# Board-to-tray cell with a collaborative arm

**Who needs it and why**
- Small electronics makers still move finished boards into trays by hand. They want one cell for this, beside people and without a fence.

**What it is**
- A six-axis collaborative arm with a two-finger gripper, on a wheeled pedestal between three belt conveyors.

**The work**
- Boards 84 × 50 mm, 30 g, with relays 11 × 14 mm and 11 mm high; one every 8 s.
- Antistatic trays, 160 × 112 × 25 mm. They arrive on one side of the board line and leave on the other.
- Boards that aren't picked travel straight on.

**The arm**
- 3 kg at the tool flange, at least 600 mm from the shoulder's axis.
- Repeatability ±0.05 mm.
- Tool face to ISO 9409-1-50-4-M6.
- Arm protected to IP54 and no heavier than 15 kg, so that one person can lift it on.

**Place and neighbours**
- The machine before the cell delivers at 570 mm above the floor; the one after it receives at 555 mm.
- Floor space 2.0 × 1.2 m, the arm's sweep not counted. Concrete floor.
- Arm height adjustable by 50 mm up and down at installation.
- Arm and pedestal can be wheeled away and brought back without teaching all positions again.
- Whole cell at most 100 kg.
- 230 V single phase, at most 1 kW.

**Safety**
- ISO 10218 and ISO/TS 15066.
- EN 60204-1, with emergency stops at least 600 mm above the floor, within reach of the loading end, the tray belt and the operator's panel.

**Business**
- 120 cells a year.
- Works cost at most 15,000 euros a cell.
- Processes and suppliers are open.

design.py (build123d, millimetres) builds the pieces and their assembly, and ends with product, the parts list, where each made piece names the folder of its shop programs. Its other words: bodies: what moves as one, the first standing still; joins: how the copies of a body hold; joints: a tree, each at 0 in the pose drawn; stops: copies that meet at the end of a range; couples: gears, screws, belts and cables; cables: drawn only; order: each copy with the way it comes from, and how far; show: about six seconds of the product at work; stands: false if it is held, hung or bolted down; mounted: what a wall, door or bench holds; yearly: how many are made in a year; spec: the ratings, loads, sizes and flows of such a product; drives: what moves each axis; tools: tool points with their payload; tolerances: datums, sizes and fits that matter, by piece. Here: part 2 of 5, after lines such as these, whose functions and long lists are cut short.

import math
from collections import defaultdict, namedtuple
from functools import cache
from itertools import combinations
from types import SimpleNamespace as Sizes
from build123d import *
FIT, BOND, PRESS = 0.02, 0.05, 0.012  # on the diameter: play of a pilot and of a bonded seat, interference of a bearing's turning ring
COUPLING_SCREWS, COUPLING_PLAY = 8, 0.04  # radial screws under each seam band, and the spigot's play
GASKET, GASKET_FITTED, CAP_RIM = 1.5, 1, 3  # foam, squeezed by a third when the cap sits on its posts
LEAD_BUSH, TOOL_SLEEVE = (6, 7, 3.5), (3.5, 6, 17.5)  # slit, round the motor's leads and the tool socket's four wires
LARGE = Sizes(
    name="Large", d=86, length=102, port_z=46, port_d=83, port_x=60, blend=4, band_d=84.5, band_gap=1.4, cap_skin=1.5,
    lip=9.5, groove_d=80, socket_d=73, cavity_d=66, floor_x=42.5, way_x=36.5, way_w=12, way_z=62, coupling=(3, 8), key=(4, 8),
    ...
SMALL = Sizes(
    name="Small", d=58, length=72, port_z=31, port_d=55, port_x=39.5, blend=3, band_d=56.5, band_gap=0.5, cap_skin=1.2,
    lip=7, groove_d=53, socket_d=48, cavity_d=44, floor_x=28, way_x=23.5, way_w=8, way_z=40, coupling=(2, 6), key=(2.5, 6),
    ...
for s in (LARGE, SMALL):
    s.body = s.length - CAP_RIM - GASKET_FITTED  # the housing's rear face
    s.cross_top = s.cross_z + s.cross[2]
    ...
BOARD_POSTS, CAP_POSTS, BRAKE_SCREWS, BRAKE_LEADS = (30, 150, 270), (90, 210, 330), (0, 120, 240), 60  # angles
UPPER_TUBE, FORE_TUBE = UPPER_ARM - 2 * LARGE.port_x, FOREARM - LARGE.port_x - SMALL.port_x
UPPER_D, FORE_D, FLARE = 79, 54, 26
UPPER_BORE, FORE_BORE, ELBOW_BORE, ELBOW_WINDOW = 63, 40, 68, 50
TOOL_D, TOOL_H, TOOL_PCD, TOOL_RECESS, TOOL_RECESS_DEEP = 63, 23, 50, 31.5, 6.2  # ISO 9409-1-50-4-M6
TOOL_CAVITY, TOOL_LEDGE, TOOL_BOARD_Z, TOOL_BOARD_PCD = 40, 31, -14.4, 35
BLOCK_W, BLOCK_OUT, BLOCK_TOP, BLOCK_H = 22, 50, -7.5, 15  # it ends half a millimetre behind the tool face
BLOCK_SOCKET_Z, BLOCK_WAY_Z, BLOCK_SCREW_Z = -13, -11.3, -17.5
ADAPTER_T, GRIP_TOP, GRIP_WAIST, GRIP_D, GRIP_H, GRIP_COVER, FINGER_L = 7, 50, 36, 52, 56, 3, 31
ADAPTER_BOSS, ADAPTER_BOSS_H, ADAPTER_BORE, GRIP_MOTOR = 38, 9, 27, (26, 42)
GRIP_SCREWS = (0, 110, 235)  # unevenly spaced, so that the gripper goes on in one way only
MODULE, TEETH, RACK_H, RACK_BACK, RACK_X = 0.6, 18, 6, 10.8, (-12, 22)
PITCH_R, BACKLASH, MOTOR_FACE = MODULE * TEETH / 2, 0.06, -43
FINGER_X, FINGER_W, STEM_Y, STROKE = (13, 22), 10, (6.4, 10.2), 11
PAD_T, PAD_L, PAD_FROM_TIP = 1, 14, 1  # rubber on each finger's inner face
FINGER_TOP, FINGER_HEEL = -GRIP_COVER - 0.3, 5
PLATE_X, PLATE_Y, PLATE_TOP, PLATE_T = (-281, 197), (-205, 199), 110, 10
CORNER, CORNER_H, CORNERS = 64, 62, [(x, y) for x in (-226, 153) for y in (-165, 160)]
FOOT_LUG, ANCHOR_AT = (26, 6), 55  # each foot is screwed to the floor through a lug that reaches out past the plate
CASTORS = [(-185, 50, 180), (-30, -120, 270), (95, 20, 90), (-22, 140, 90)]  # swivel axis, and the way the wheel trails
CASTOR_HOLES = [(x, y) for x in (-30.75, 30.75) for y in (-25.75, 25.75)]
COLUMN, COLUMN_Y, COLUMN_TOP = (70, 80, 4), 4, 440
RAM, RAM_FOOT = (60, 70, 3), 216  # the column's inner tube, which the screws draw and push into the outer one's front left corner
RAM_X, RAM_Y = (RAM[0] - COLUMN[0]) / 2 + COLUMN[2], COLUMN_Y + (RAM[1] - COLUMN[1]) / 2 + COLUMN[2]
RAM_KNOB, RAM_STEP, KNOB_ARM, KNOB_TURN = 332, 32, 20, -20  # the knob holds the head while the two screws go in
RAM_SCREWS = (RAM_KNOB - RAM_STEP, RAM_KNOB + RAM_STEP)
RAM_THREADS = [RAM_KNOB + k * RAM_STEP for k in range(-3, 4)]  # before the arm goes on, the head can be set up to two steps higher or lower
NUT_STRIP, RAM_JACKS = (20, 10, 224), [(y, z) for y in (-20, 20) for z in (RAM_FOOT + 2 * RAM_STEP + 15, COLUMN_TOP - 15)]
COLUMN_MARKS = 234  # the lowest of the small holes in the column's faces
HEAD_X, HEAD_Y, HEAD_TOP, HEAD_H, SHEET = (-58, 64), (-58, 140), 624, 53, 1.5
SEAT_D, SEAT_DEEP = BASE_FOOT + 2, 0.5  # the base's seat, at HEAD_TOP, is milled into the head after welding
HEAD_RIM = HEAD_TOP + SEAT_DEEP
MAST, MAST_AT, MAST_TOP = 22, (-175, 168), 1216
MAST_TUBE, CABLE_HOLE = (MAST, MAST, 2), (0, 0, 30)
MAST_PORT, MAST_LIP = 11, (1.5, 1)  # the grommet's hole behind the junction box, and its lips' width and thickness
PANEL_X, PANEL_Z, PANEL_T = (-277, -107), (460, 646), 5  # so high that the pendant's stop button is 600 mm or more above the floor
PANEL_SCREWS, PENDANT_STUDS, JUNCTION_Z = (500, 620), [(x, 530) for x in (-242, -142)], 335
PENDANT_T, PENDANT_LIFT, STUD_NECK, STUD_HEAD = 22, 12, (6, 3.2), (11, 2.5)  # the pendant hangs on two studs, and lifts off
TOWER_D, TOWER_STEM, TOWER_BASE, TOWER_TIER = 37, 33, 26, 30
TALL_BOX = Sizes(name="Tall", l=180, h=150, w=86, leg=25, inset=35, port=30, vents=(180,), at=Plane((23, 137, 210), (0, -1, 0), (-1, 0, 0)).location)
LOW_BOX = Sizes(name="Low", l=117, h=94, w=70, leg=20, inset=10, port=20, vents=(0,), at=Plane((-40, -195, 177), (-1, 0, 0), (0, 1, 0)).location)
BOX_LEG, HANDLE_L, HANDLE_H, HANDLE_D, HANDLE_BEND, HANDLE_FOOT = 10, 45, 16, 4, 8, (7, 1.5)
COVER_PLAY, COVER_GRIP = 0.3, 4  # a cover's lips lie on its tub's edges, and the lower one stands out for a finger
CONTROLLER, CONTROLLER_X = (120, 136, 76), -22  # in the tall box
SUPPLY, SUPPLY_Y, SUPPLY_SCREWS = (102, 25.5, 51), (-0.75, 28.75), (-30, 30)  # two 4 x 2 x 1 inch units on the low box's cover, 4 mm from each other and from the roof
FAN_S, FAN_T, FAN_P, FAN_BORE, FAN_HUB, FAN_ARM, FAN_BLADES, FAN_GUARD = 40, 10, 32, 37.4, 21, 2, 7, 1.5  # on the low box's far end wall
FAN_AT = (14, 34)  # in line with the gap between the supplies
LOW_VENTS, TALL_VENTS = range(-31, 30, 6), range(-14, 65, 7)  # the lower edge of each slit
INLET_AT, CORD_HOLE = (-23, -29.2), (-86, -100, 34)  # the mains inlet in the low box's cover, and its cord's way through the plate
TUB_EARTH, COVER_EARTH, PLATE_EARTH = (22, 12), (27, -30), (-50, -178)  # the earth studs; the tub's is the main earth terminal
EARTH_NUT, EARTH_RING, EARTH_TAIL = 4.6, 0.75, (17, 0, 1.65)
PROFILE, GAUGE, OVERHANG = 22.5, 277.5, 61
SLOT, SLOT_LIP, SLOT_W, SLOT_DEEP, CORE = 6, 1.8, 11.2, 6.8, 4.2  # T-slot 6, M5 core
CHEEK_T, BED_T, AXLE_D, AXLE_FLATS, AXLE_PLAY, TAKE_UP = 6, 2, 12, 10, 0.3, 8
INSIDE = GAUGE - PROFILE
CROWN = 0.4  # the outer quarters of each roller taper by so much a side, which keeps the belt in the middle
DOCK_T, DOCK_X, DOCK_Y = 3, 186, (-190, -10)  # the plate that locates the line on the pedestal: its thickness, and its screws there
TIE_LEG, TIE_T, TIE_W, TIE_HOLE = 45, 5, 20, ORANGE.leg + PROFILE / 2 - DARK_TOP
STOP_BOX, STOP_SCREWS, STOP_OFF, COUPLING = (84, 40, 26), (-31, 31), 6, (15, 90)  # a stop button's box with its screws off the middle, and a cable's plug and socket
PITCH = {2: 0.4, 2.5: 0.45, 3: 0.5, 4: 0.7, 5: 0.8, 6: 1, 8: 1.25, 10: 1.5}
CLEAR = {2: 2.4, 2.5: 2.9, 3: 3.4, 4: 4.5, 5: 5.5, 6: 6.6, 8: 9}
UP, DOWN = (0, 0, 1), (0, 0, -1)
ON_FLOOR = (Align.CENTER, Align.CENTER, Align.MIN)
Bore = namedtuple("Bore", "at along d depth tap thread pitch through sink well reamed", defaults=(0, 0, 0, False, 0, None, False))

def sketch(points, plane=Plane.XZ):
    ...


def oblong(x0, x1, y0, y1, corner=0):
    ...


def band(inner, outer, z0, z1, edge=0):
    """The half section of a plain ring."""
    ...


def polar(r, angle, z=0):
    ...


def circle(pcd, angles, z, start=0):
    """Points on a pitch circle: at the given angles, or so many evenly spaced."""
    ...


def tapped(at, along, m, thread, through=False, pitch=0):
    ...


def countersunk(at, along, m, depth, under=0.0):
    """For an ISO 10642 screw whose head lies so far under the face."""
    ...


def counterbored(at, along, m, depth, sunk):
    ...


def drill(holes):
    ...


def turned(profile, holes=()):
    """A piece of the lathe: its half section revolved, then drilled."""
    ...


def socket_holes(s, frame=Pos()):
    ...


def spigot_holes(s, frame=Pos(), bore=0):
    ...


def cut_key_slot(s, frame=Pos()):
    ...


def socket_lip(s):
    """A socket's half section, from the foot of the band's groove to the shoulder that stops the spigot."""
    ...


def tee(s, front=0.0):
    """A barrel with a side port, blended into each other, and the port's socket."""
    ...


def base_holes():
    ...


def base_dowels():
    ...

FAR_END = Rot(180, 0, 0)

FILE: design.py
def forearm_profile():
    root, tip, end = (LARGE.socket_d - COUPLING_PLAY) / 2, (SMALL.socket_d - COUPLING_PLAY) / 2, FORE_TUBE
    return [(UPPER_BORE / 2, -LARGE.lip, 0.5), (root, -LARGE.lip, 0.5), (root, 0), (LARGE.port_d / 2, 0, 0.3), (LARGE.port_d / 2, 2.5), (FORE_D / 2, FLARE - 6, -40), (FORE_D / 2, end - 7, -20),
            (SMALL.band_d / 2, end - 1.5), (SMALL.band_d / 2, end, 0.3), (tip, end), (tip, end + SMALL.lip, 0.5), (FORE_BORE / 2, end + SMALL.lip, 0.5), (FORE_BORE / 2, FLARE - 6), (UPPER_BORE / 2, 2)]


def forearm_holes():
    return spigot_holes(LARGE, bore=UPPER_BORE) + spigot_holes(SMALL, Pos(0, 0, FORE_TUBE) * FAR_END, FORE_BORE)


def make_forearm():
    return turned(forearm_profile(), forearm_holes())


ELBOW_SEAM = Pos(0, 0, -LARGE.lip) * FAR_END
ELBOW_TOP, ELBOW_SEAT = LARGE.body + GASKET_FITTED, LARGE.chamber_d - 0.6  # the ring inside the gasket that the cap is screwed down on


def elbow_threads():
    return [tapped(p, DOWN, LARGE.post_m, 6) for p in circle(LARGE.post_pcd, CAP_POSTS, ELBOW_TOP)]


def make_elbow():
    """The large housing's outside without a drive: it takes the third joint's flange and carries the forearm."""
    s = LARGE
    with BuildPart() as elbow:
        add(tee(s))
        add(ELBOW_SEAM * turned(socket_lip(s)))
        with Locations((0, 0, s.body)):
            Cylinder(ELBOW_SEAT / 2, GASKET_FITTED, align=ON_FLOOR)
        Cylinder(ELBOW_BORE / 2, ELBOW_TOP, align=ON_FLOOR, mode=Mode.SUBTRACT)
        with BuildSketch(Plane.YZ):
            with Locations((0, s.port_z)):
                Circle(ELBOW_WINDOW / 2)
        extrude(amount=s.floor_x, mode=Mode.SUBTRACT)
        cut_key_slot(s, ELBOW_SEAM)
        drill(socket_holes(s, ELBOW_SEAM) + elbow_threads())
    return elbow.part


def tool_flange_profile():
    s, recess = SMALL, TOOL_RECESS_DEEP - TOOL_H
    return [(4, recess), (TOOL_RECESS / 2, recess), (TOOL_RECESS / 2, -TOOL_H, 0.5), (TOOL_D / 2, -TOOL_H, 0.5), (TOOL_D / 2, -s.lip, 1), *socket_lip(s), (TOOL_CAVITY / 2, -s.lip),
            (TOOL_CAVITY / 2, TOOL_BOARD_Z), (TOOL_LEDGE / 2, TOOL_BOARD_Z), (TOOL_LEDGE / 2, TOOL_BOARD_Z - 1.2), (4, TOOL_BOARD_Z - 1.2)]


def tool_face_holes():
    return [*[tapped(p, UP, 6, 8) for p in circle(TOOL_PCD, 4, -TOOL_H, 45)], Bore((0, TOOL_PCD / 2, -TOOL_H), UP, 6, 7.5, reamed=True)]


def tool_board_threads():
    return [tapped(p, DOWN, 2, 4) for p in circle(TOOL_BOARD_PCD, 2, TOOL_BOARD_Z)]


def block_holes():
    return [counterbored((x, -BLOCK_OUT, BLOCK_SCREW_Z), (0, 1, 0), 2.5, BLOCK_OUT - 29, 8) for x in (-7.5, 7.5)]


BLOCK_WAY = Bore((0, -TOOL_D / 2, BLOCK_WAY_Z), (0, 1, 0), TOOL_SLEEVE[1], (TOOL_D - TOOL_CAVITY) / 2 + 1)  # the tool socket's wires
BLOCK_SOCKET = tapped((0, -BLOCK_OUT, BLOCK_SOCKET_Z), (0, 1, 0), 8, 8.5, pitch=1)._replace(depth=12.5)  # it points away from the tool's axis


def block_threads():
    return [tapped((x, -math.sqrt(TOOL_D ** 2 / 4 - x ** 2), z), (0, 1, 0), 2.5, 5.4) for x, _, z in (hole.at for hole in block_holes())]


def make_tool_flange():
    with BuildPart() as flange:
        revolve(sketch(tool_flange_profile()), Axis.Z)
        cut_key_slot(SMALL)
        drill(tool_face_holes() + tool_board_threads() + block_threads() + [BLOCK_WAY] + socket_holes(SMALL))
    return flange.part


def block_socket_holes():
    return [BLOCK_SOCKET, BLOCK_WAY._replace(along=(0, -1, 0), depth=8)]


def make_socket_block():
    with BuildPart() as block:
        with BuildSketch(Plane.XY.offset(BLOCK_TOP)):
            add(sketch([(-BLOCK_W / 2, -BLOCK_OUT, -1), (BLOCK_W / 2, -BLOCK_OUT, -1), (BLOCK_W / 2, -20), (-BLOCK_W / 2, -20)], Plane.XY))
            Circle(TOOL_D / 2, mode=Mode.SUBTRACT)
        extrude(amount=-BLOCK_H)
        drill(block_holes() + block_socket_holes())
    return block.part


def make_tool_socket():
    return turned([(0, -1), (2.7, -1), (2.7, -3), (5, -3), (5, 0), (4, 0), (4, 7), (0, 7)])


def tool_board_cutouts():
    return [(*hole.at[:2], 2.2) for hole in tool_board_threads()]


def make_tool_board():
    with BuildPart() as board:
        with BuildSketch():
            Circle(TOOL_CAVITY / 2 - 0.2)
            for x, y, d in tool_board_cutouts():
                with Locations((x, y)):
                    Circle(d / 2, mode=Mode.SUBTRACT)
        extrude(amount=1)
    return board.part


# ---------------------------------------------------------------- gripper: z = 0 is the adapter's underside
def adapter_profile():
    """Its bore takes the motor's end, and lets a finger reach the gripper's socket under the tool board."""
    bore, pilot, boss = ADAPTER_BORE / 2, (TOOL_RECESS - FIT) / 2, (ADAPTER_BOSS - FIT) / 2
    return [(bore, -ADAPTER_BOSS_H, 0.5), (boss, -ADAPTER_BOSS_H, 0.5), (boss, 0), (TOOL_D / 2, 0, 0.4), (TOOL_D / 2, ADAPTER_T, 0.5), (pilot, ADAPTER_T), (pilot, ADAPTER_T + 3, 0.5), (bore, ADAPTER_T + 3, 0.5)]


def adapter_holes():
    return [Bore(p, UP, CLEAR[6], ADAPTER_T, well=(11, 3.6)) for p in circle(TOOL_PCD, 4, 0, 45)]


ADAPTER_PIN = Bore((0, TOOL_PCD / 2, 0), UP, 6, ADAPTER_T, through=True, reamed=True)


def grip_spots(d):
    return [(p, tuple(Vector(-p[0], -p[1]).normalized())) for p in circle(d, GRIP_SCREWS, -4.5)]


def adapter_threads():
    return [tapped(at, way, 3, (ADAPTER_BOSS - ADAPTER_BORE) / 2 + 0.2, True) for at, way in grip_spots(ADAPTER_BOSS)]


def make_gripper_adapter():
    return turned(adapter_profile(), adapter_holes() + [ADAPTER_PIN] + adapter_threads())


def gripper_profile():
    motor, seat = GRIP_MOTOR[0] / 2 + 0.1, ADAPTER_BOSS / 2
    return [(6.5, -GRIP_H), (GRIP_D / 2, -GRIP_H, 0.5), (GRIP_D / 2, -39, -14), (GRIP_WAIST / 2 - 2.5, -24, -13), (GRIP_TOP / 2, -12, -8), (GRIP_TOP / 2, 0, 0.5), (seat, 0, 0.5), (seat, -ADAPTER_BOSS_H - 0.5),
            (motor, -ADAPTER_BOSS_H - 0.5, 0.5), (motor, MOTOR_FACE), (6.5, MOTOR_FACE)]


def gripper_screws():
    return [countersunk(at, way, 3, (GRIP_TOP - ADAPTER_BOSS) / 2 + 0.5, 0.3) for at, way in grip_spots(GRIP_TOP)]


def motor_screws():
    return [counterbored((x, 0, -GRIP_H), UP, 2.5, GRIP_H + MOTOR_FACE, 8) for x in (-10, 10)]


def cover_spots(z):
    return [(x, y, z) for x in (-9, 9) for y in (-18, 18)]


def cover_threads():
    return [tapped(p, UP, 2.5, 6) for p in cover_spots(-GRIP_H)]


RACK_WAY = (PITCH_R - MODULE - 0.05, RACK_BACK + 0.05, RACK_H + 0.08)  # a rack's groove, hard anodised and greased: from y, to y, depth


def make_gripper_body():
    with BuildPart() as body:
        revolve(sketch(gripper_profile()), Axis.Z)
        with Locations(*[(0, side * (RACK_WAY[0] + RACK_WAY[1]) / 2, -GRIP_H) for side in (1, -1)]):
            Box(GRIP_D + 2, RACK_WAY[1] - RACK_WAY[0], RACK_WAY[2], align=ON_FLOOR, mode=Mode.SUBTRACT)
        drill(gripper_screws() + motor_screws() + cover_threads())
    return body.part


def cover_slots():
    """The fingers' stems run in these, and stop at their ends."""
    slot = oblong(FINGER_X[0] - STROKE, FINGER_X[1], STEM_Y[0] - 0.3, STEM_Y[1] + 0.3)
    return [slot, [(-x, -y) for x, y, _ in slot]]


def cover_holes():
    return [countersunk(p, UP, 2.5, GRIP_COVER) for p in cover_spots(0)]


def make_gripper_cover():
    with BuildPart() as cover:
        Cylinder(GRIP_D / 2, GRIP_COVER, align=ON_FLOOR)
        for slot in cover_slots():
            extrude(sketch(slot, Plane.XY), GRIP_COVER, dir=UP, mode=Mode.SUBTRACT)
        drill(cover_holes())
    return cover.part


def make_gripper_motor():
    with BuildPart() as motor:
        revolve(sketch([(2.05, 0), (GRIP_MOTOR[0] / 2, 0, 0.4), (GRIP_MOTOR[0] / 2, GRIP_MOTOR[1], 1), (0, GRIP_MOTOR[1]), (0, 6), (2.05, 6)]), Axis.Z)
        drill([tapped((hole.at[0], 0, 0), UP, 2.5, 4) for hole in motor_screws()])
    return motor.part


def make_gripper_motor_shaft():
    with BuildPart() as shaft:
        revolve(sketch(band(0, 4 - FIT, -12.5, 5.9, 0.3)), Axis.Z)
        with Locations((2.5, 0, -12.5)):
            Box(2, 4, 11.5, align=ON_FLOOR, mode=Mode.SUBTRACT)
    return shaft.part


def pinion_profile():
    return [(0, 0.2), (PITCH_R + MODULE, 0.2), (PITCH_R + MODULE, RACK_H), (4.4, RACK_H), (4.4, RACK_H + 6.5, 0.3), (0, RACK_H + 6.5)]


PINION_BORE = Bore((0, 0, RACK_H + 6.5), DOWN, 4, RACK_H + 6.5, through=True, sink=4.6, reamed=True)
PINION_SCREW = tapped((4.4, 0, RACK_H + 3.5), (-1, 0, 0), 2.5, 3, True)


def tooth_gap():
    """One gap between involute teeth, on the x axis."""
    base, pressure = PITCH_R * math.cos(math.radians(20)), math.radians(20)
    half = lambda r: math.degrees((math.pi * MODULE / 4 + BACKLASH / 2) / PITCH_R - math.tan(pressure) + pressure + math.tan(a := math.acos(base / r)) - a)
    radii = [base + (PITCH_R + MODULE + 0.1 - base) * k / 4 for k in range(5)]
    with BuildSketch() as gap:
        with BuildLine():
            for side in (1, -1):
                Spline(*[polar(r, side * half(r)) for r in radii])
            Polyline(polar(base, half(base)), polar(PITCH_R - 1.25 * MODULE, half(base)), polar(PITCH_R - 1.25 * MODULE, -half(base)), polar(base, -half(base)))
            Line(polar(radii[-1], half(radii[-1])), polar(radii[-1], -half(radii[-1])))
        make_face()
    return gap.sketch


def make_pinion():
    with BuildPart() as pinion:
        revolve(sketch(pinion_profile()), Axis.Z)
        gap = tooth_gap()
        with BuildSketch():
            with PolarLocations(0, TEETH):
                add(gap)
        extrude(amount=RACK_H, mode=Mode.SUBTRACT)
        drill([PINION_BORE, PINION_SCREW])
    return pinion.part


def finger_spots(z):
    return [(x, sum(STEM_Y) / 2, z) for x in (FINGER_X[0] + 2.3, FINGER_X[1] - 2.3)]


def rack_threads():
    return [tapped(p, UP, 2, RACK_H, True) for p in finger_spots(0)]


RACK_GAPS = [k * math.pi * MODULE for k in range(-5, 10)]


def make_rack():
    lean, half = math.tan(math.radians(20)), math.pi * MODULE / 4 + BACKLASH / 2
    with BuildPart() as rack:
        extrude(sketch(oblong(*RACK_X, PITCH_R - MODULE, RACK_BACK), Plane.XY), RACK_H)
        for x in RACK_GAPS:
            extrude(sketch([(x + side * (half - y * lean), PITCH_R + y) for side, y in ((-1, -MODULE), (1, -MODULE), (1, 1.25 * MODULE), (-1, 1.25 * MODULE))], Plane.XY), RACK_H, mode=Mode.SUBTRACT)
        drill(rack_threads())
    return rack.part


def finger_holes():
    return [Bore(p, UP, 2.2, FINGER_HEEL - FINGER_TOP) for p in finger_spots(FINGER_TOP - FINGER_HEEL)]


def finger_blade():
    x0, x1, top = *FINGER_X, FINGER_TOP
    return [(x0, top), (x0, top - FINGER_L, -1), (x0 + 5, top - FINGER_L, -2), (x0 + 7, top - 18, -8), (x1 + 2.5, top - 12, -6), (x1 + 2.5, top, -1)]


def make_finger():
    with BuildPart() as finger:
        extrude(sketch(finger_blade()), FINGER_W / 2, both=True)
        extrude(sketch(oblong(*FINGER_X, 0, STEM_Y[1]), Plane.XY.offset(FINGER_TOP)), FINGER_HEEL, dir=DOWN)
        extrude(sketch(oblong(*FINGER_X, *STEM_Y), Plane.XY), FINGER_TOP, dir=UP)
        drill(finger_holes())
    return finger.part


PAD_OUTLINE = oblong(-PAD_L / 2, PAD_L / 2, -FINGER_W / 2, FINGER_W / 2, -1)
PAD_AT = Pos(FINGER_X[0], 0, FINGER_TOP - FINGER_L + PAD_FROM_TIP + PAD_L / 2) * Rot(0, -90, 0)


def make_finger_pad():
    return sheet_piece(PAD_OUTLINE, PAD_T)


# ---------------------------------------------------------------- pedestal
def sheet_piece(outline, t, cutouts=(), rounds=(), holes=()):
    """A flat piece on z = 0, with cut-outs, round (x, y, diameter) holes from the laser, and drilled ones."""
    with BuildPart() as piece:
        with BuildSketch():
            add(sketch(outline, Plane.XY))
            for cutout in cutouts:
                add(sketch(cutout, Plane.XY), mode=Mode.SUBTRACT)
            for x, y, d in rounds:
                with Locations((x, y)):
                    Circle(d / 2, mode=Mode.SUBTRACT)
        extrude(amount=t)
        if holes:
            drill(holes)
    return piece.part


Folded = namedtuple("Folded", "x y height t walls floor lips", defaults=((0, 0),))  # walls: {angle: cut-outs as (along, height)}; floor: cut-outs; lips: toward -y and +y


def wall_span(f, angle):
    """How far a wall stands from the middle, and half the length of its bend and of its face."""
    out, across = (f.x / 2, f.y / 2) if angle % 180 == 0 else (f.y / 2, f.x / 2)
    return (out, across - 2 * f.t - 0.5, across - f.t - 0.2) if len(f.walls) == 4 else (out, across, across)


def lip(x, y, out):
    """The floor's edge from (x, y) to (-x, y); a lip keeps clear of the bends."""
    return [(x, y), *([(x - 1, y), (x - 1, y + out, -0.5), (1 - x, y + out, -0.5), (1 - x, y)] if out else []), (-x, y)]


def folded(f):  # open, relieved corners
    """A floor with two or four walls bent up, at an inside radius of one thickness."""
    x, y = [size / 2 - 2 * f.t * (angle in f.walls) for size, angle in ((f.x, 0), (f.y, 90))]
    with BuildPart() as tray:
        add(sheet_piece([*lip(x, y, f.lips[1]), *turn_points(lip(x, y, f.lips[0]), 2)], f.t, f.floor))
        for angle, cutouts in f.walls.items():
            out, bend, face = wall_span(f, angle)
            foot, turn = 2 * f.t + 1, Rot(0, 0, angle)
            corner = [(out - 2 * f.t, 0), (out, 0, -2 * f.t), (out, foot), (out - f.t, foot), (out - f.t, f.t, -f.t), (out - 2 * f.t, f.t)]
            extrude(turn * sketch(corner), bend, both=True)
            add(turn * Plane.YZ.offset(out - f.t).location * sheet_piece(oblong(-face, face, foot, f.height), f.t, cutouts))
    return tray.part


def disc(x, y, d):
    return oblong(x - d / 2, x + d / 2, y - d / 2, y + d / 2, -d / 2)


def box_legs(b):
    return [(x, -b.h / 2, z) for x in (b.inset - b.l / 2, b.l / 2 - b.inset) for z in (10, b.w - 8)]


def box_port(b):
    """Where the cables leave a box's bottom."""
    return (b.l / 2 - 10 - b.port / 2, -b.h / 2, b.w / 2)


def controller_screws():
    return [Bore((CONTROLLER_X + x, -TALL_BOX.h / 2, TALL_BOX.w / 2), (0, 1, 0), 0, 0) for x in (-20, 20)]


def supply_screws():
    return [Bore((x, y, LOW_BOX.w), DOWN, 0, 0) for y in SUPPLY_Y for x in SUPPLY_SCREWS]


def on_plate(place, point):
    return tuple((place * Pos(point)).position)[:2]


def castor_place(x, y, angle):
    return Pos(x, y, PLATE_TOP - PLATE_T) * Rot(0, 0, angle)


def plate_rounds():  # the cables' ways
    return [CABLE_HOLE, CORD_HOLE, (*MAST_AT, 14), *[(*on_plate(b.at, box_port(b)), b.port) for b in (TALL_BOX, LOW_BOX)]]


def box_screws():
    return [Bore((*on_plate(b.at, p), 0), UP, CLEAR[4], PLATE_T) for b in (TALL_BOX, LOW_BOX) for p in box_legs(b)[1:3]]


def corner_holes():
    return [counterbored((x, x, 0), UP, 6, CORNER_H, 8) for x in (-20, 20)]


def plate_holes():
    return [*[tapped((*on_plate(castor_place(*c), (*p, 0)), 0), UP, 8, PLATE_T, True) for c in CASTORS for p in CASTOR_HOLES],
            *[tapped((x + hole.at[0], y + hole.at[1], 0), UP, 6, PLATE_T, True) for x, y in CORNERS for hole in corner_holes()], *box_screws(), Bore((*PLATE_EARTH, 0), UP, CLEAR[4], PLATE_T),
            *[tapped((DOCK_X, y, 0), UP, 6, PLATE_T, True) for y in DOCK_Y]]


PLATE_OUTLINE = oblong(*PLATE_X, *PLATE_Y, -3)
FOOT_THREAD = tapped((0, 0, 0), UP, 10, 32)


def make_pedestal_plate():
    return sheet_piece(PLATE_OUTLINE, PLATE_T, rounds=plate_rounds(), holes=plate_holes())


def make_corner_block():
    with BuildPart() as block:
        Box(CORNER, CORNER, CORNER_H, align=ON_FLOOR)
        drill(corner_holes() + [FOOT_THREAD])
    return block.part


def make_foot_pad():
    with BuildPart() as pad:
        revolve(sketch([(0, 0), (20, 0), (20, 3.6, -1.5), (9, 15, -3), (0, 15)]), Axis.Z)
        add(sheet_piece(oblong(-FOOT_LUG[0] / 2, FOOT_LUG[0] / 2, 0, ANCHOR_AT + FOOT_LUG[0] / 2, -6), FOOT_LUG[1], rounds=[(0, ANCHOR_AT, CLEAR[8])]))
    return pad.part


def make_floor_anchor():  # drawn as far as the floor
    with BuildPart() as anchor:
        revolve(sketch([(0, -FOOT_LUG[1]), (4, -FOOT_LUG[1]), (4, 0), (8.5, 0), (8.5, 1.5), (0, 1.5)]), Axis.Z)
        with BuildSketch():
            RegularPolygon(6.5, 6, major_radius=False)
        extrude(amount=7)
    return anchor.part


def make_cord_bush():  # slit on one side, so that it goes round the cord once the plug is through; the slit is left out
    r = CORD_HOLE[2] / 2
    return turned([(3, -2), (r + 2, -2, -0.8), (r + 2, 0), (r, 0), (r, PLATE_T), (r + 2, PLATE_T), (r + 2, PLATE_T + 2, -0.8), (3, PLATE_T + 2)])


def make_foot_stud():
    with BuildPart() as stud:
        revolve(sketch(band(0, 10, 15, 64, 0.8)), Axis.Z)
        with BuildSketch(Plane.XY.offset(18)):
            RegularPolygon(6.5, 6, major_radius=False)
        extrude(amount=6)
    return stud.part


CASTOR_AXLE = (30, 37.5 - PLATE_TOP + PLATE_T)


def make_castor_fork():
    x, z = CASTOR_AXLE
    with BuildPart() as fork:
        add(Pos(0, 0, -2.5) * sheet_piece(oblong(-38.5, 38.5, -33.5, 33.5, -6), 2.5, rounds=[(*p, 8.2) for p in CASTOR_HOLES]))
        revolve(sketch(band(0, 50, -14, -2.5, 1)), Axis.Z)
        extrude(sketch([(-22, -12), (x - 8, z - 9, -9), (x + 12, z - 9, -9), (x + 2, -12)]), 18.5, both=True)
        with Locations((x, 0, -16)):
            Box(120, 32, 80, align=(Align.CENTER, Align.CENTER, Align.MAX), mode=Mode.SUBTRACT)
        with Locations((x, 0, z)):
            Cylinder(4, 37, rotation=(90, 0, 0))
    return fork.part


def make_castor_wheel():
    return turned([(4.05, -15.8), (9, -15.8), (9, -10), (27, -10), (27, -12.5), (37.5, -12.5, -5), (37.5, 12.5, -5), (27, 12.5), (27, 10), (9, 10), (9, 15.8), (4.05, 15.8)])


def box_tube(size, length, holes):
    w, h, wall = size
    with BuildPart() as tube:
        with BuildSketch():
            RectangleRounded(w, h, 1.5 * wall)
            RectangleRounded(w - 2 * wall, h - 2 * wall, 0.5 * wall, mode=Mode.SUBTRACT)
        extrude(amount=length)
        drill(holes)
    return tube.part


BACKWARD = (0, 1, 0)


def column_holes():
    front = -COLUMN[1] / 2
    return [*[Bore((0, front, z - PLATE_TOP), BACKWARD, CLEAR[6], COLUMN[2]) for z in (*RAM_SCREWS, RAM_KNOB)],
            *[Bore((x, front, COLUMN_MARKS - PLATE_TOP), BACKWARD, 4, COLUMN[2]) for x in (-25, 25)],
            *[Bore((-COLUMN[0] / 2, -14, z - PLATE_TOP), (1, 0, 0), 3, COLUMN[2]) for z in (COLUMN_MARKS, *RAM_SCREWS)]]


def column_threads():  # for the set screws that take up the inner tube's side play
    return [tapped((COLUMN[0] / 2, y, z - PLATE_TOP), (-1, 0, 0), 4, COLUMN[2], True) for y, z in RAM_JACKS]


def make_column():
    return box_tube(COLUMN, COLUMN_TOP - PLATE_TOP, column_holes() + column_threads())


RAM_L = HEAD_RIM - PLATE_T - RAM_FOOT
RAM_WINDOW = oblong(-11, 11, 523 - RAM_FOOT, 531 - RAM_FOOT, -4)


def ram_holes():
    front = -RAM[1] / 2
    return [*[Bore((-RAM_X, front, z - RAM_FOOT), BACKWARD, CLEAR[6], RAM[2]) for z in RAM_THREADS],
            *[Bore((x, front, z - RAM_FOOT), BACKWARD, 3, RAM[2]) for x in (-20, 0, 20) for z in (495, 560)]]


def make_inner_column():
    with BuildPart() as ram:
        add(box_tube(RAM, RAM_L, ram_holes()))
        extrude(sketch(RAM_WINDOW, Plane.XZ.offset(RAM[1] / 2)), RAM[2], dir=BACKWARD, mode=Mode.SUBTRACT)
    return ram.part

def strip_threads():
    return [tapped((0, -NUT_STRIP[1] / 2, z - RAM_FOOT), BACKWARD, 6, NUT_STRIP[1], True) for z in RAM_THREADS]


def make_nut_strip():
    with BuildPart() as strip:
        Box(*NUT_STRIP, align=ON_FLOOR)
        drill(strip_threads())
    return strip.part


def make_column_knob():
    """A clamping lever: a hub with a socket in its face, and a short arm that ends in a ball."""
    with BuildPart() as knob:
        revolve(sketch([(0, -16), (3, -16, 0.6), (3, 0), (6, 0), (6, 5), (10, 8), (10, 22, -3), (3.5, 22), (3.5, 16), (0, 16)]), Axis.Z)
        with Locations((0, 7, 13)):
            Cylinder(2.5, KNOB_ARM - 7, align=ON_FLOOR, rotation=(-90, 0, 0))
        with Locations((0, KNOB_ARM, 13)):
            Sphere(5.5, rotation=(90, 0, 0))
    return knob.part


HEAD_MID = (sum(HEAD_X) / 2, sum(HEAD_Y) / 2)
HEAD_OUTLINE = oblong(HEAD_X[0] + SHEET, HEAD_X[1] - SHEET, HEAD_Y[0] + SHEET, HEAD_Y[1] - SHEET)
HEAD_WINDOW = oblong(-46, 52, 66, 128, -6)
HEAD_TRAY = Folded(HEAD_X[1] - HEAD_X[0], HEAD_Y[1] - HEAD_Y[0], HEAD_H, SHEET, {0: [], 90: [], 180: [oblong(-80, -54, 34, 42, -4)], 270: []},
                   [oblong(RAM_X - RAM[0] / 2 - 0.2 - HEAD_MID[0], RAM_X + RAM[0] / 2 + 0.2 - HEAD_MID[0], RAM_Y - RAM[1] / 2 - 0.2 - HEAD_MID[1], RAM_Y + RAM[1] / 2 + 0.2 - HEAD_MID[1], -4.5)])


def head_holes():
    """Drilled, tapped and reamed after welding, in one set-up with the seat."""
    seat = PLATE_T - SEAT_DEEP
    return [*[tapped((*hole.at[:2], seat), DOWN, 5, seat, True) for hole in base_holes()], *[Bore((*hole.at[:2], seat), DOWN, 5, 7.5, reamed=True) for hole in base_dowels()]]


def make_head_plate():
    with BuildPart() as head:
        add(sheet_piece(HEAD_OUTLINE, PLATE_T, [HEAD_WINDOW], [CABLE_HOLE]))
        with Locations((0, 0, PLATE_T - SEAT_DEEP)):
            Cylinder(SEAT_D / 2, SEAT_DEEP, align=ON_FLOOR, mode=Mode.SUBTRACT)
        drill(head_holes())
    return head.part


def make_head_tray():
    return folded(HEAD_TRAY)


def rivet_holes():
    return [*[Bore((0, MAST / 2, z - PLATE_TOP), (0, -1, 0), 6, MAST_TUBE[2], sink=8) for z in PANEL_SCREWS],
            *[Bore((-MAST / 2, 0, JUNCTION_Z + z - PLATE_TOP), (1, 0, 0), 6, MAST_TUBE[2], sink=8) for z in (-15, 15)]]


def make_rivet_nut():  # without the collar that setting folds up behind the wall
    return turned([(2.35, 0), (2.35, -5.5), (2, -5.5), (2, -11), (3, -11, 0.4), (3, -1), (4, 0)])


TOWER_SCREW = Bore((0, MAST / 2, MAST_TOP - PLATE_TOP - 12), (0, -1, 0), 3.2, MAST_TUBE[2])


def mast_holes():
    return [*rivet_holes(), TOWER_SCREW, Bore((-MAST / 2, 0, JUNCTION_Z - PLATE_TOP), (1, 0, 0), MAST_PORT, MAST_TUBE[2])]


def make_mast():
    return box_tube(MAST_TUBE, MAST_TOP - PLATE_TOP, mast_holes())


def make_mast_grommet():
    r, wall, (lip, t) = MAST_PORT / 2, MAST_TUBE[2], MAST_LIP
    return turned([(r - lip, -t, -0.4), (r + lip, -t, -0.4), (r + lip, 0), (r, 0), (r, wall), (r + lip, wall), (r + lip, wall + t, -0.4), (r - lip, wall + t, -0.4)])


# The panel's x runs along -X, its y upward and its z away from the mast.
PANEL_AT = Plane((0, MAST_AT[1] + MAST / 2, 0), (-1, 0, 0), BACKWARD).location
PANEL_OUTLINE = oblong(-PANEL_X[1], -PANEL_X[0], *PANEL_Z, -3)


def panel_holes():
    return [*[countersunk((-MAST_AT[0], z, PANEL_T), DOWN, 4, PANEL_T) for z in PANEL_SCREWS], *[tapped((-x, z, PANEL_T), DOWN, 4, PANEL_T, True) for x, z in PENDANT_STUDS]]


def make_pendant_panel():
    return sheet_piece(PANEL_OUTLINE, PANEL_T, holes=panel_holes())


def make_pendant_stud():
    (neck, under), (head, t) = STUD_NECK, STUD_HEAD
    return turned([(0, -PANEL_T), (2, -PANEL_T, 0.4), (2, 0), (neck / 2, 0), (neck / 2, under), (head / 2, under, 0.5), (head / 2, under + t, 0.8), (0, under + t)])


def make_pendant():
    """It has two keyholes in its back, and an enabling switch at its side."""
    x0, x1, (neck, under), (head, t) = 12 - PANEL_X[1], -12 - PANEL_X[0], STUD_NECK, STUD_HEAD
    with BuildPart() as pendant:
        extrude(sketch(oblong(x0, x1, PANEL_Z[0] + 4, PANEL_Z[1] - 16, -10), Plane.XY.offset(PANEL_T)), PENDANT_T)
        extrude(sketch(oblong(x0 - 4, x0 + 4, PANEL_Z[0] + 60, PANEL_Z[0] + 110, -3), Plane.XY.offset(PANEL_T + 5)), PENDANT_T - 10)
        extrude(sketch(oblong(x0 + 10, x1 - 10, PANEL_Z[0] + 14, PANEL_Z[1] - 66, -2), Plane.XY.offset(PANEL_T + PENDANT_T - 1)), 1, mode=Mode.SUBTRACT)
        for x, z in PENDANT_STUDS:
            r, low = head / 2 + 0.3, z - PENDANT_LIFT
            for outline, depth, height in ((oblong(-x - neck / 2, -x + neck / 2, low - neck / 2, z + neck / 2, -neck / 2), 0, under), (disc(-x, low, 2 * r), 0, under),
                                           (oblong(-x - r, -x + r, low - r, z + r, -r), under - 0.2, t + 0.5)):
                extrude(sketch(outline, Plane.XY.offset(PANEL_T + depth)), height, mode=Mode.SUBTRACT)
    return pendant.part


def make_stop_button():
    return turned([(0, 0), (10, 0), (10, 5), (7, 5), (7, 13), (15, 13), (15, 27, -8), (0, 27)])


def stop_box_holes():
    return [counterbored((x, -STOP_OFF, STOP_BOX[2]), DOWN, 4, STOP_BOX[2], 15) for x in STOP_SCREWS]


def make_stop_box():
    l, w, h = STOP_BOX
    return sheet_piece(oblong(-l / 2, l / 2, -w / 2, w / 2, -3), h, holes=stop_box_holes())


def make_stop_nut():  # ISO 4032 M4
    with BuildPart() as nut:
        with BuildSketch():
            RegularPolygon(3.5, 6, major_radius=False)
        extrude(amount=3.2)
        Hole(2)
    return nut.part


def make_cable_coupling():  # plug and socket as one piece
    r, half = COUPLING[0] / 2, COUPLING[1] / 2
    end = [(r, 12, 0.5), (r - 1.5, 12), (r - 1.5, half - 14), (3.5, half)]
    return turned([(0, -half), *[(x, -z, *edge) for x, z, *edge in end[::-1]], *end, (0, half)])


def junction_holes():
    return [counterbored((-54, 0, z), (1, 0, 0), 4, 54, 48) for z in (-15, 15)]


def make_junction_box():
    with BuildPart() as box:
        extrude(sketch(oblong(-54, 0, -16, 16, -2), Plane.XY), 23, both=True)
        drill(junction_holes())
        with BuildSketch(Plane.YZ):  # its rear entry, which takes the grommet's lip
            Circle(MAST_PORT / 2 + MAST_LIP[0] + 1)
        extrude(amount=-MAST_LIP[1] - 0.5, mode=Mode.SUBTRACT)
    return box.part


def make_tower_foot():
    with BuildPart() as foot:
        revolve(sketch([(0, 0), (10, 0), (10, 3), (8, 3), (8, TOWER_STEM), (TOWER_D / 2 + 0.5, TOWER_STEM, 2), (TOWER_D / 2 + 0.5, TOWER_STEM + TOWER_BASE), (0, TOWER_STEM + TOWER_BASE)]), Axis.Z)
        inside = MAST / 2 - MAST_TUBE[2]
        extrude(sketch(oblong(0.2 - inside, inside - 0.2, 0.4 - inside, inside, -1.2), Plane.XY), 25, dir=DOWN)
        drill([Bore((0, inside, TOWER_SCREW.at[2] + PLATE_TOP - MAST_TOP), TOWER_SCREW.along, 2.2, 9)])
    return foot.part


def make_tower_lens():
    return turned(band(TOWER_D - 4, TOWER_D, 0, TOWER_TIER - 3))


def make_tower_ring():
    return turned(band(0, TOWER_D + 2, 0, 3, 0.5))


def make_tower_top():
    return turned(band(0, TOWER_D + 2, 0, 8, 1))


FAN_HOLES = [(x * FAN_P / 2, y * FAN_P / 2) for x in (-1, 1) for y in (-1, 1)]


def air_slots(y):  # the way out for the air that a box's vents let in
    return [oblong(x, x + 3, y - 15, y + 15, -1.5) for x in range(-48, 5, 7)]


def box_tub(b):
    screws = [disc(y, b.w - 10, 3.2) for y in (20 - b.h / 2, b.h / 2 - 20)]
    vents = {angle: [oblong(y, y + 3, 14, b.w - 22, -1.5) for y in (LOW_VENTS if b is LOW_BOX else TALL_VENTS)] for angle in b.vents}
    if b is LOW_BOX:  # the fan blows in at the far wall, through and between the supplies, and out by the slits
        vents[180] = [disc(-FAN_AT[0], FAN_AT[1], FAN_BORE), *[disc(x - FAN_AT[0], y + FAN_AT[1], 2.2) for x, y in FAN_HOLES]]
    fixings, slots = ([TUB_EARTH], []) if b is LOW_BOX else ([hole.at[::2] for hole in controller_screws()], air_slots(b.h / 2 - 25))
    bottom = [disc(box_port(b)[0], b.w / 2, b.port), *[disc(*p, CLEAR[4]) for p in fixings]]
    return Folded(b.l, b.h, b.w - SHEET, SHEET, {0: screws + vents.get(0, []), 90: [], 180: screws + vents[180], 270: bottom}, slots)


def box_cover(b):
    pilots = [disc(y, 10, 2.2) for y in (20 - b.h / 2, b.h / 2 - 20)]
    (x, y), w, h, edge = INLET_AT, INLET_CUT_H / 2, INLET_CUT_W / 2, SHEET + COVER_PLAY
    mains = [oblong(x - w, x + w, -y - h, -y + h, -1), *[disc(p[0], -p[1], CLEAR[4]) for p in (COVER_EARTH, *[hole.at for hole in supply_screws()])]]
    return Folded(b.l - 2 * SHEET, b.h - 2 * edge, 17, SHEET, {0: pilots, 180: pilots}, mains if b is LOW_BOX else [], (edge, edge + COVER_GRIP))


LEG_THREAD = tapped((0, 0, 0), UP, 4, 9)


def box_leg(b):
    with BuildPart() as leg:
        Box(BOX_LEG, BOX_LEG, b.leg, align=ON_FLOOR)
        drill([LEG_THREAD])
    return leg.part


def make_handle():
    with BuildPart() as handle:
        with BuildLine(Plane.XZ) as rod:
            FilletPolyline((-HANDLE_L / 2, 0), (-HANDLE_L / 2, HANDLE_H), (HANDLE_L / 2, HANDLE_H), (HANDLE_L / 2, 0), radius=HANDLE_BEND)
        with BuildSketch():
            with Locations((-HANDLE_L / 2, 0)):
                Circle(HANDLE_D / 2)
        sweep(path=rod.line)
        with Locations((-HANDLE_L / 2, 0), (HANDLE_L / 2, 0)):
            Cylinder(HANDLE_FOOT[0] / 2, HANDLE_FOOT[1], align=ON_FLOOR)
    return handle.part


def controller_threads():
    return [tapped((x, y + SHEET, z), (0, 1, 0), 4, 7) for x, y, z in (hole.at for hole in controller_screws())]


def make_controller():
    with BuildPart() as unit:
        with Locations((CONTROLLER_X, SHEET + (CONTROLLER[1] - TALL_BOX.h) / 2, TALL_BOX.w / 2)):
            Box(*CONTROLLER)
        drill(controller_threads())
    return unit.part


def supply_threads():
    return [tapped((x, 0, SUPPLY[2]), DOWN, 4, 5) for x in SUPPLY_SCREWS]


def make_power_supply():
    """A channel that is open for air from end to end. Its terminals are on the face z = 0."""
    with BuildPart() as supply:
        add(sheet_piece(oblong(-SUPPLY[0] / 2, SUPPLY[0] / 2, -SUPPLY[1] / 2, SUPPLY[1] / 2, -1), SUPPLY[2], holes=supply_threads()))
        with BuildSketch(Plane.YZ):
            with Locations((3, SUPPLY[2] / 2 - 2)), GridLocations(0, 7, 1, 5):
                SlotOverall(15, 5)
        extrude(amount=SUPPLY[0], both=True, mode=Mode.SUBTRACT)
    return supply.part


def fan_plate(t):
    return sheet_piece(oblong(-FAN_S / 2, FAN_S / 2, -FAN_S / 2, FAN_S / 2, -3.4), t, rounds=[(0, 0, FAN_BORE), *[(*p, 3.5) for p in FAN_HOLES]])


def make_fan_frame():
    """Its outlet, with the struts that hold the motor, lies on z = 0."""
    with BuildPart() as frame:
        add(fan_plate(FAN_T))
        with BuildSketch():
            Circle(FAN_HUB / 2)
            with PolarLocations(0, 3):
                Rectangle(FAN_BORE / 2 + 0.5, 3.8, align=(Align.MIN, Align.CENTER))
        extrude(amount=FAN_ARM)
    return frame.part


def make_fan_rotor():  # flat blades
    low, high = FAN_ARM + 0.4, FAN_T - 0.5
    with BuildPart() as rotor:
        revolve(sketch(band(0, FAN_HUB, low, high, 0.5)), Axis.Z)
        with Locations((0, 0, (low + high) / 2)), PolarLocations(FAN_HUB / 2 - 1.5, FAN_BLADES):
            Box((FAN_BORE - FAN_HUB) / 2 + 0.4, 9, 0.8, rotation=(38, 0, 0), align=(Align.MIN, Align.CENTER, Align.CENTER))
    return rotor.part


def make_fan_guard():
    with BuildPart() as guard:
        add(fan_plate(FAN_GUARD))
        with BuildSketch():
            for r in (14, 9, 4):
                Circle(r + 0.5)
                Circle(r - 0.5, mode=Mode.SUBTRACT)
            with PolarLocations(0, 2, 45, 180):
                Rectangle(FAN_BORE + 1, 1.2)
        extrude(amount=FAN_GUARD)
    return guard.part


def grommet(b):
    r = b.port / 2
    return turned([(r - 2.5, -2, -0.4), (r + 2.5, -2, -0.8), (r + 2.5, 0), (r, 0), (r, SHEET), (r + 2.5, SHEET), (r + 2.5, SHEET + 2, -0.8), (r - 2.5, SHEET + 2, -0.4)])


def cable_tie(b):
    """Drawn tight round the cables just inside a grommet, it takes the pull off their terminals."""
    r = b.port / 2 - 3.9
    with BuildPart() as tie:
        revolve(sketch(oblong(r, r + 1.2, 0, 3.6)), Axis.Z)
        with Locations((0, r + 2.6, 0)):
            Box(6.4, 4.6, 5, align=ON_FLOOR)
    return tie.part


def make_earth_nut():  # without the teeth that bite through the coat
    with BuildPart() as nut:
        with BuildSketch():
            RegularPolygon(3.5, 6, major_radius=False)
        extrude(amount=EARTH_NUT)
        revolve(sketch([(0, 0), (5, 0), (5, 0.8), (3.4, 1.5), (0, 1.5)]), Axis.Z)
        Hole(2)
    return nut.part


def make_earth_ring():
    with BuildPart() as ring:
        with BuildSketch():
            Circle(4)
            Rectangle(8, 2.8, align=(Align.MIN, Align.CENTER))
            Circle(2.15, mode=Mode.SUBTRACT)
        extrude(amount=EARTH_RING)
        with Locations((EARTH_TAIL[0] - 5, 0, EARTH_TAIL[2])):
            Cylinder(2.15, 10, rotation=(0, 90, 0))
    return ring.part


def make_mains_plug():  # IEC 60320 C13, in the inlet's coordinates
    face, floor = INLET_T, INLET_T - 16.5
    with BuildPart() as plug:
        extrude(sketch([(-12.3, -8.3), (12.3, -8.3), (12.3, 8.3, 5), (-12.3, 8.3, 5)], Plane.XY.offset(floor)), face - floor)
        extrude(sketch(oblong(-13, 13, -9, 9, -3), Plane.XY.offset(face)), 24, taper=4)
        with Locations((0, 0, face + 24)):
            Cone(6, 4, MAINS_TAIL - face - 24, align=ON_FLOOR)
        with Locations((-7, -2, floor), (7, -2, floor), (0, 2, floor)):
            Box(2.2, 4.2, 15.5, align=ON_FLOOR, mode=Mode.SUBTRACT)
    return plug.part


# The mains inlet
MAINS_TAIL = 42  # from the cover to the end of the cord's plug
INLET_W = 31  # overall width
INLET_H = 51.5  # overall height
INLET_CORE = 31  # width of the flange without its screw lugs
INLET_T = 3  # flange thickness
INLET_CUT_W = 27.5  # cut-out width
INLET_CUT_H = 47.5  # cut-out height
INLET_CUT_R = 2  # largest corner radius of the cut-out
INLET_SCREWS = []  # screws from the middle, along x; none if it snaps in
INLET_SCREW = 3.4  # screw hole, countersunk for M3
INLET_CLIPS = [-1, 1]  # sides with a snap, -1 and 1; none if it is screwed
INLET_PANEL = 1.5  # panel thickness (snap-in: exact, screwed: the most)
INLET_INLET_Y = -13.5  # middle of the inlet from the middle of the cut-out
INLET_FUSE_Y = [0.3]  # middle of the fuse drawer; none without a fuse
INLET_SWITCH_Y = 14  # middle of the switch
INLET_TILT = 9  # the rocker's tilt to either side
INLET_BEHIND = 24  # depth of the body behind the panel's outside
INLET_TAB = 4.8  # tab width, 0.8 thick
INLET_TAB_L = 8  # tab length
INLET_TABS = [(-7, INLET_INLET_Y - 2), (7, INLET_INLET_Y - 2), (0, INLET_INLET_Y + 2)]  # live behind its fuse, neutral, earth
SWITCH_TABS = [(x, INLET_SWITCH_Y + y) for y in (-3.5, 3.5) for x in (-4, 4)]  # two poles in, two poles out
RECEPTACLE_L = 18


def make_inlet_inlet():
    floor = INLET_T - 16.5  # the pins stand on it
    with BuildPart() as inlet:
        with BuildSketch():
            RectangleRounded(INLET_CORE, INLET_H, 2)
            for x in INLET_SCREWS:
                with Locations((x, 0)):
                    Circle(INLET_W / 2 - abs(x))
            make_hull()
        extrude(amount=INLET_T)
        with BuildSketch():
            RectangleRounded(INLET_CUT_W - 0.4, INLET_CUT_H - 0.4, INLET_CUT_R + 0.3)
        extrude(amount=-INLET_BEHIND)
        with BuildSketch(Plane.XY.offset(INLET_T)):
            with Locations((0, INLET_INLET_Y)):
                Polygon((-12.3, -8.3), (12.3, -8.3), (12.3, 3.3), (7.3, 8.3), (-7.3, 8.3), (-12.3, 3.3), align=None)
        extrude(amount=-16.5, mode=Mode.SUBTRACT)
        with Locations((-7, INLET_INLET_Y - 2, floor - 0.5), (7, INLET_INLET_Y - 2, floor - 0.5), (0, INLET_INLET_Y + 2, floor - 0.5)):
            Box(2, 4, 15.5, align=(Align.CENTER, Align.CENTER, Align.MIN))
        with Locations(*[(*tab, -INLET_BEHIND) for tab in INLET_TABS + SWITCH_TABS]):
            Box(0.8, INLET_TAB, 2 * INLET_TAB_L)
        with Locations((0, INLET_SWITCH_Y, INLET_T)):
            Box(19.2, 13, 18, mode=Mode.SUBTRACT)  # the rocker's well
        for x in INLET_SCREWS:
            with Locations((x, 0, INLET_T)):
                CounterSinkHole(INLET_SCREW / 2, 3.2)
        for side in INLET_CLIPS:  # snaps that spring out behind the panel
            with BuildSketch(Plane.XZ):
                Polygon((side * (INLET_CUT_W / 2 - 0.5), -INLET_PANEL - 0.1), (side * (INLET_CUT_W / 2 + 1), -INLET_PANEL - 0.1), (side * (INLET_CUT_W / 2 - 0.5), -INLET_PANEL - 7), align=None)
            extrude(amount=4, both=True)
        for y in INLET_FUSE_Y:
            with BuildSketch(Plane.XY.offset(INLET_T)):
                with Locations((0, y)):
                    Rectangle(24, 8)
                    Rectangle(23, 7, mode=Mode.SUBTRACT)
                with Locations((0, y - 3)):
                    Rectangle(7, 2)  # notch to pull the drawer out
            extrude(amount=-1.5, mode=Mode.SUBTRACT)
    return inlet.part


def make_inlet_rocker():
    with BuildPart() as rocker:
        with BuildSketch(Plane.XZ):
            Polygon((-8.8, 3.2), (0, 1.8), (8.8, 3.2), (8.2, -3), (-8.2, -3), align=None)
        extrude(amount=6.3, both=True)
    return rocker.part.moved(Location((0, INLET_SWITCH_Y, INLET_T - 1), (0, -INLET_TILT, 0)))


def make_tab_receptacle():
    """Its sleeve covers a mains tab down to the inlet's body."""
    with BuildPart() as receptacle:
        extrude(sketch(oblong(-1.8, 1.8, -3.3, 3.3, -0.8), Plane.XY), RECEPTACLE_L, dir=DOWN)
        Box(0.8, INLET_TAB, 2 * INLET_TAB_L + 1, mode=Mode.SUBTRACT)
        with Locations((0, 0, -RECEPTACLE_L)):
            Cylinder(1.1, RECEPTACLE_L - INLET_TAB_L, align=ON_FLOOR, mode=Mode.SUBTRACT)
    return receptacle.part


def tapping_screw(length):
    return turned([(0, -length), (0.3, -length), (1.45, 2.3 - length), (1.45, 0), (2.75, 0), (2.75, 1.4), (1.8, 2.4), (0, 2.4)])


def dowel(d, length):
    return turned(band(0, d, 0, length, 0.1 * d))


# ---------------------------------------------------------------- conveyors: x along the belt, y = 0 in its middle
def t_slot(face, along=0.0):
    """A T-slot in the face x = face, in the order in which a left-hand run round the section meets it."""
    half = [(0, SLOT / 2, -0.5), (SLOT_LIP, SLOT / 2, -0.4), (SLOT_LIP, SLOT_W / 2, -0.4), (4.3, SLOT_W / 2), (SLOT_DEEP, 3.1)]
    return [(face - deep, along + side * out, *edge) for side, points in ((-1, half), (1, half[::-1])) for deep, out, *edge in points]


def turn_points(points, quarters):
    for _ in range(quarters):
        points = [(-y, x, *edge) for x, y, *edge in points]
    return points


def square_section():
    a = PROFILE / 2
    return [p for k in range(4) for p in turn_points([*t_slot(a), (a, a, -1.5)], k)], [disc(0, 0, CORE)]


def rail_section():
    """Twice as high as wide: two T-slots and a plain groove in each side, one T-slot above and below."""
    a = PROFILE / 2
    half = [*t_slot(a, -a), (a, -2.6, -0.5), (a - 3, -2), (a - 3, 2), (a, 2.6, -0.5), *t_slot(a, a), (a, 2 * a, -1.5), *turn_points(t_slot(2 * a), 1), (-a, 2 * a, -1.5)]
    void = [(2.2, -6.6), (6, -2.8), (6, 2.8), (2.2, 6.6), (-2.2, 6.6), (-6, 2.8), (-6, -2.8), (-2.2, -6.6)]
    return half + turn_points(half, 2), [void, disc(0, a, CORE), disc(0, -a, CORE), *[disc(x, y, 3) for x in (2.7 - a, a - 2.7) for y in (2.7 - 2 * a, 2 * a - 2.7)]]


def profile_bar(section, length, holes):
    return sheet_piece(section[0], length, section[1], holes=holes)


def stations(frame):
    return (OVERHANG, frame.length - OVERHANG)


def rail_holes(frame):
    """The key reaches the legs' screws through these."""
    return [Bore((0, PROFILE - SLOT_DEEP + 0.5, z), (0, -1, 0), 4, 2 * (PROFILE - SLOT_DEEP) + 0.5) for z in stations(frame)]


def end_thread(z, way):
    return Bore((0, 0, z), way, CORE, 15, 5, 13, PITCH[5])


def leg_holes(frame):
    inset = PROFILE / 2 - SLOT_DEEP + 0.5
    return [end_thread(frame.leg, DOWN), Bore((inset, 0, frame.brace), (-1, 0, 0), 4, 2 * inset), Bore((0, inset, frame.brace), (0, -1, 0), 4, 2 * inset)]


def brace_length(frame):
    return frame.length - 2 * OVERHANG - PROFILE


def brace_holes(length):
    return [end_thread(0, UP), end_thread(length, DOWN)]


def brace(length):
    return profile_bar(square_section(), length, brace_holes(length))


def bed_screws(c):
    return (70, c.frame.length / 2, c.frame.length - 70)


def cheek_outline(c):
    """Seen from the side, from the rail's lower edge. The open slot takes up the belt; the drum's cable leaves by the narrow one."""
    end, low, high, x = c.frame.length, c.axis - (AXLE_FLATS + AXLE_PLAY) / 2, c.axis + (AXLE_FLATS + AXLE_PLAY) / 2, c.frame.length - c.head
    top, side = 2 * PROFILE + 1, (AXLE_D + AXLE_PLAY) / 2
    return [(0, 1, -12), (x - 2.5, 1), (x - 2.5, low), (x - side, low), (x - side, high), (x + side, high), (x + side, low), (x + 2.5, low), (x + 2.5, 1), (end, 1, -12), (end, top, -12), (0, top, -12),
            (0, high), (c.tail + AXLE_D / 2 + TAKE_UP, high), (c.tail + AXLE_D / 2 + TAKE_UP, low), (0, low)]


def cheek_rounds(c):
    return [(x, PROFILE / 2, CLEAR[4]) for x in bed_screws(c)]


def cheek(c):
    return sheet_piece(cheek_outline(c), CHEEK_T, rounds=cheek_rounds(c))


def bed_span(c):
    return (c.tail + c.roller / 2 + TAKE_UP, c.frame.length - c.head - c.roller / 2 - 3)


def bed(c):
    """The slider bed, upside down."""
    (x0, x1), top = bed_span(c), c.axis + c.roller / 2
    holes = lambda side: [disc(side * (x - (x0 + x1) / 2), top - PROFILE / 2, CLEAR[4]) for x in bed_screws(c)]
    return Folded(INSIDE - 2 * CHEEK_T, x1 - x0, top - 4, BED_T, {0: holes(1), 180: holes(-1)}, [])


def roller_shell(c):
    """A crowned roller, 10 mm or more wider than its belt."""
    half, r, bore = INSIDE / 2 - CHEEK_T - 0.5, c.roller / 2, AXLE_D / 2 + 0.03
    end = [(r, half / 2), (r - CROWN, half, 0.5), (bore, half), (bore, half - 12), (r - 2, half - 12)]
    return turned(end + [(x, -z, *corner) for x, z, *corner in end[::-1]])


def take_up_threads():
    return [tapped((-AXLE_D / 2, 0, side * (INSIDE - CHEEK_T) / 2), (1, 0, 0), 3, AXLE_D, True) for side in (1, -1)]


def roller_axle(stator=0):
    """A fixed axle with two flats at each end; a drum motor's carries its stator and gear."""
    with BuildPart() as axle:
        Cylinder(AXLE_D / 2, INSIDE - 0.4)
        with Locations(*[(0, y * (AXLE_FLATS / 2 + 1), z * INSIDE / 2) for y in (1, -1) for z in (1, -1)]):
            Box(AXLE_D, 2, 2 * CHEEK_T, mode=Mode.SUBTRACT)
        if stator:
            Cylinder(stator / 2 - 3, 150)
        else:
            drill(take_up_threads())
    return axle.part


def belt(c):  # flat across, though its edges follow the rollers' crown
    width, t = c.belt
    run = c.frame.length - c.head - c.tail
    with BuildPart() as loop:
        with BuildSketch(Plane.XZ):
            with Locations((c.tail + run / 2, 0)):
                SlotCenterToCenter(run, c.roller + 2 * t)
                SlotCenterToCenter(run, c.roller, mode=Mode.SUBTRACT)
        extrude(amount=width / 2, both=True)
    return loop.part


def slot_bar(length, threads):
    """For T-slot 6; z = 0 lies under the lips."""
    with BuildPart() as nut:
        extrude(sketch([(-2.9, 1.2), (-2.9, 0), (-5, 0), (-5, -2.4), (-3, -4.4), (3, -4.4), (5, -2.4), (5, 0), (2.9, 0), (2.9, 1.2)], Plane.YZ), length / 2, both=True)
        with Locations(*[(x, 0) for x in threads]):
            Hole(2)
    return nut.part


def slot_threads(threads):
    return [tapped((x, 0, 1.2), DOWN, 4, 5.6) for x in threads]


def tie_holes():
    return [Bore((TIE_HOLE, 0, TIE_T), DOWN, CLEAR[4], TIE_T), Bore((TIE_T, 0, TIE_HOLE), (-1, 0, 0), CLEAR[4], TIE_T)]


def make_tie_bracket():
    with BuildPart() as bracket:
        extrude(sketch([(0, 0), (TIE_LEG, 0), (TIE_LEG, TIE_T), (TIE_T, TIE_T), (TIE_T, TIE_LEG), (0, TIE_LEG)]), TIE_W / 2, both=True)
        drill(tie_holes())
    return bracket.part
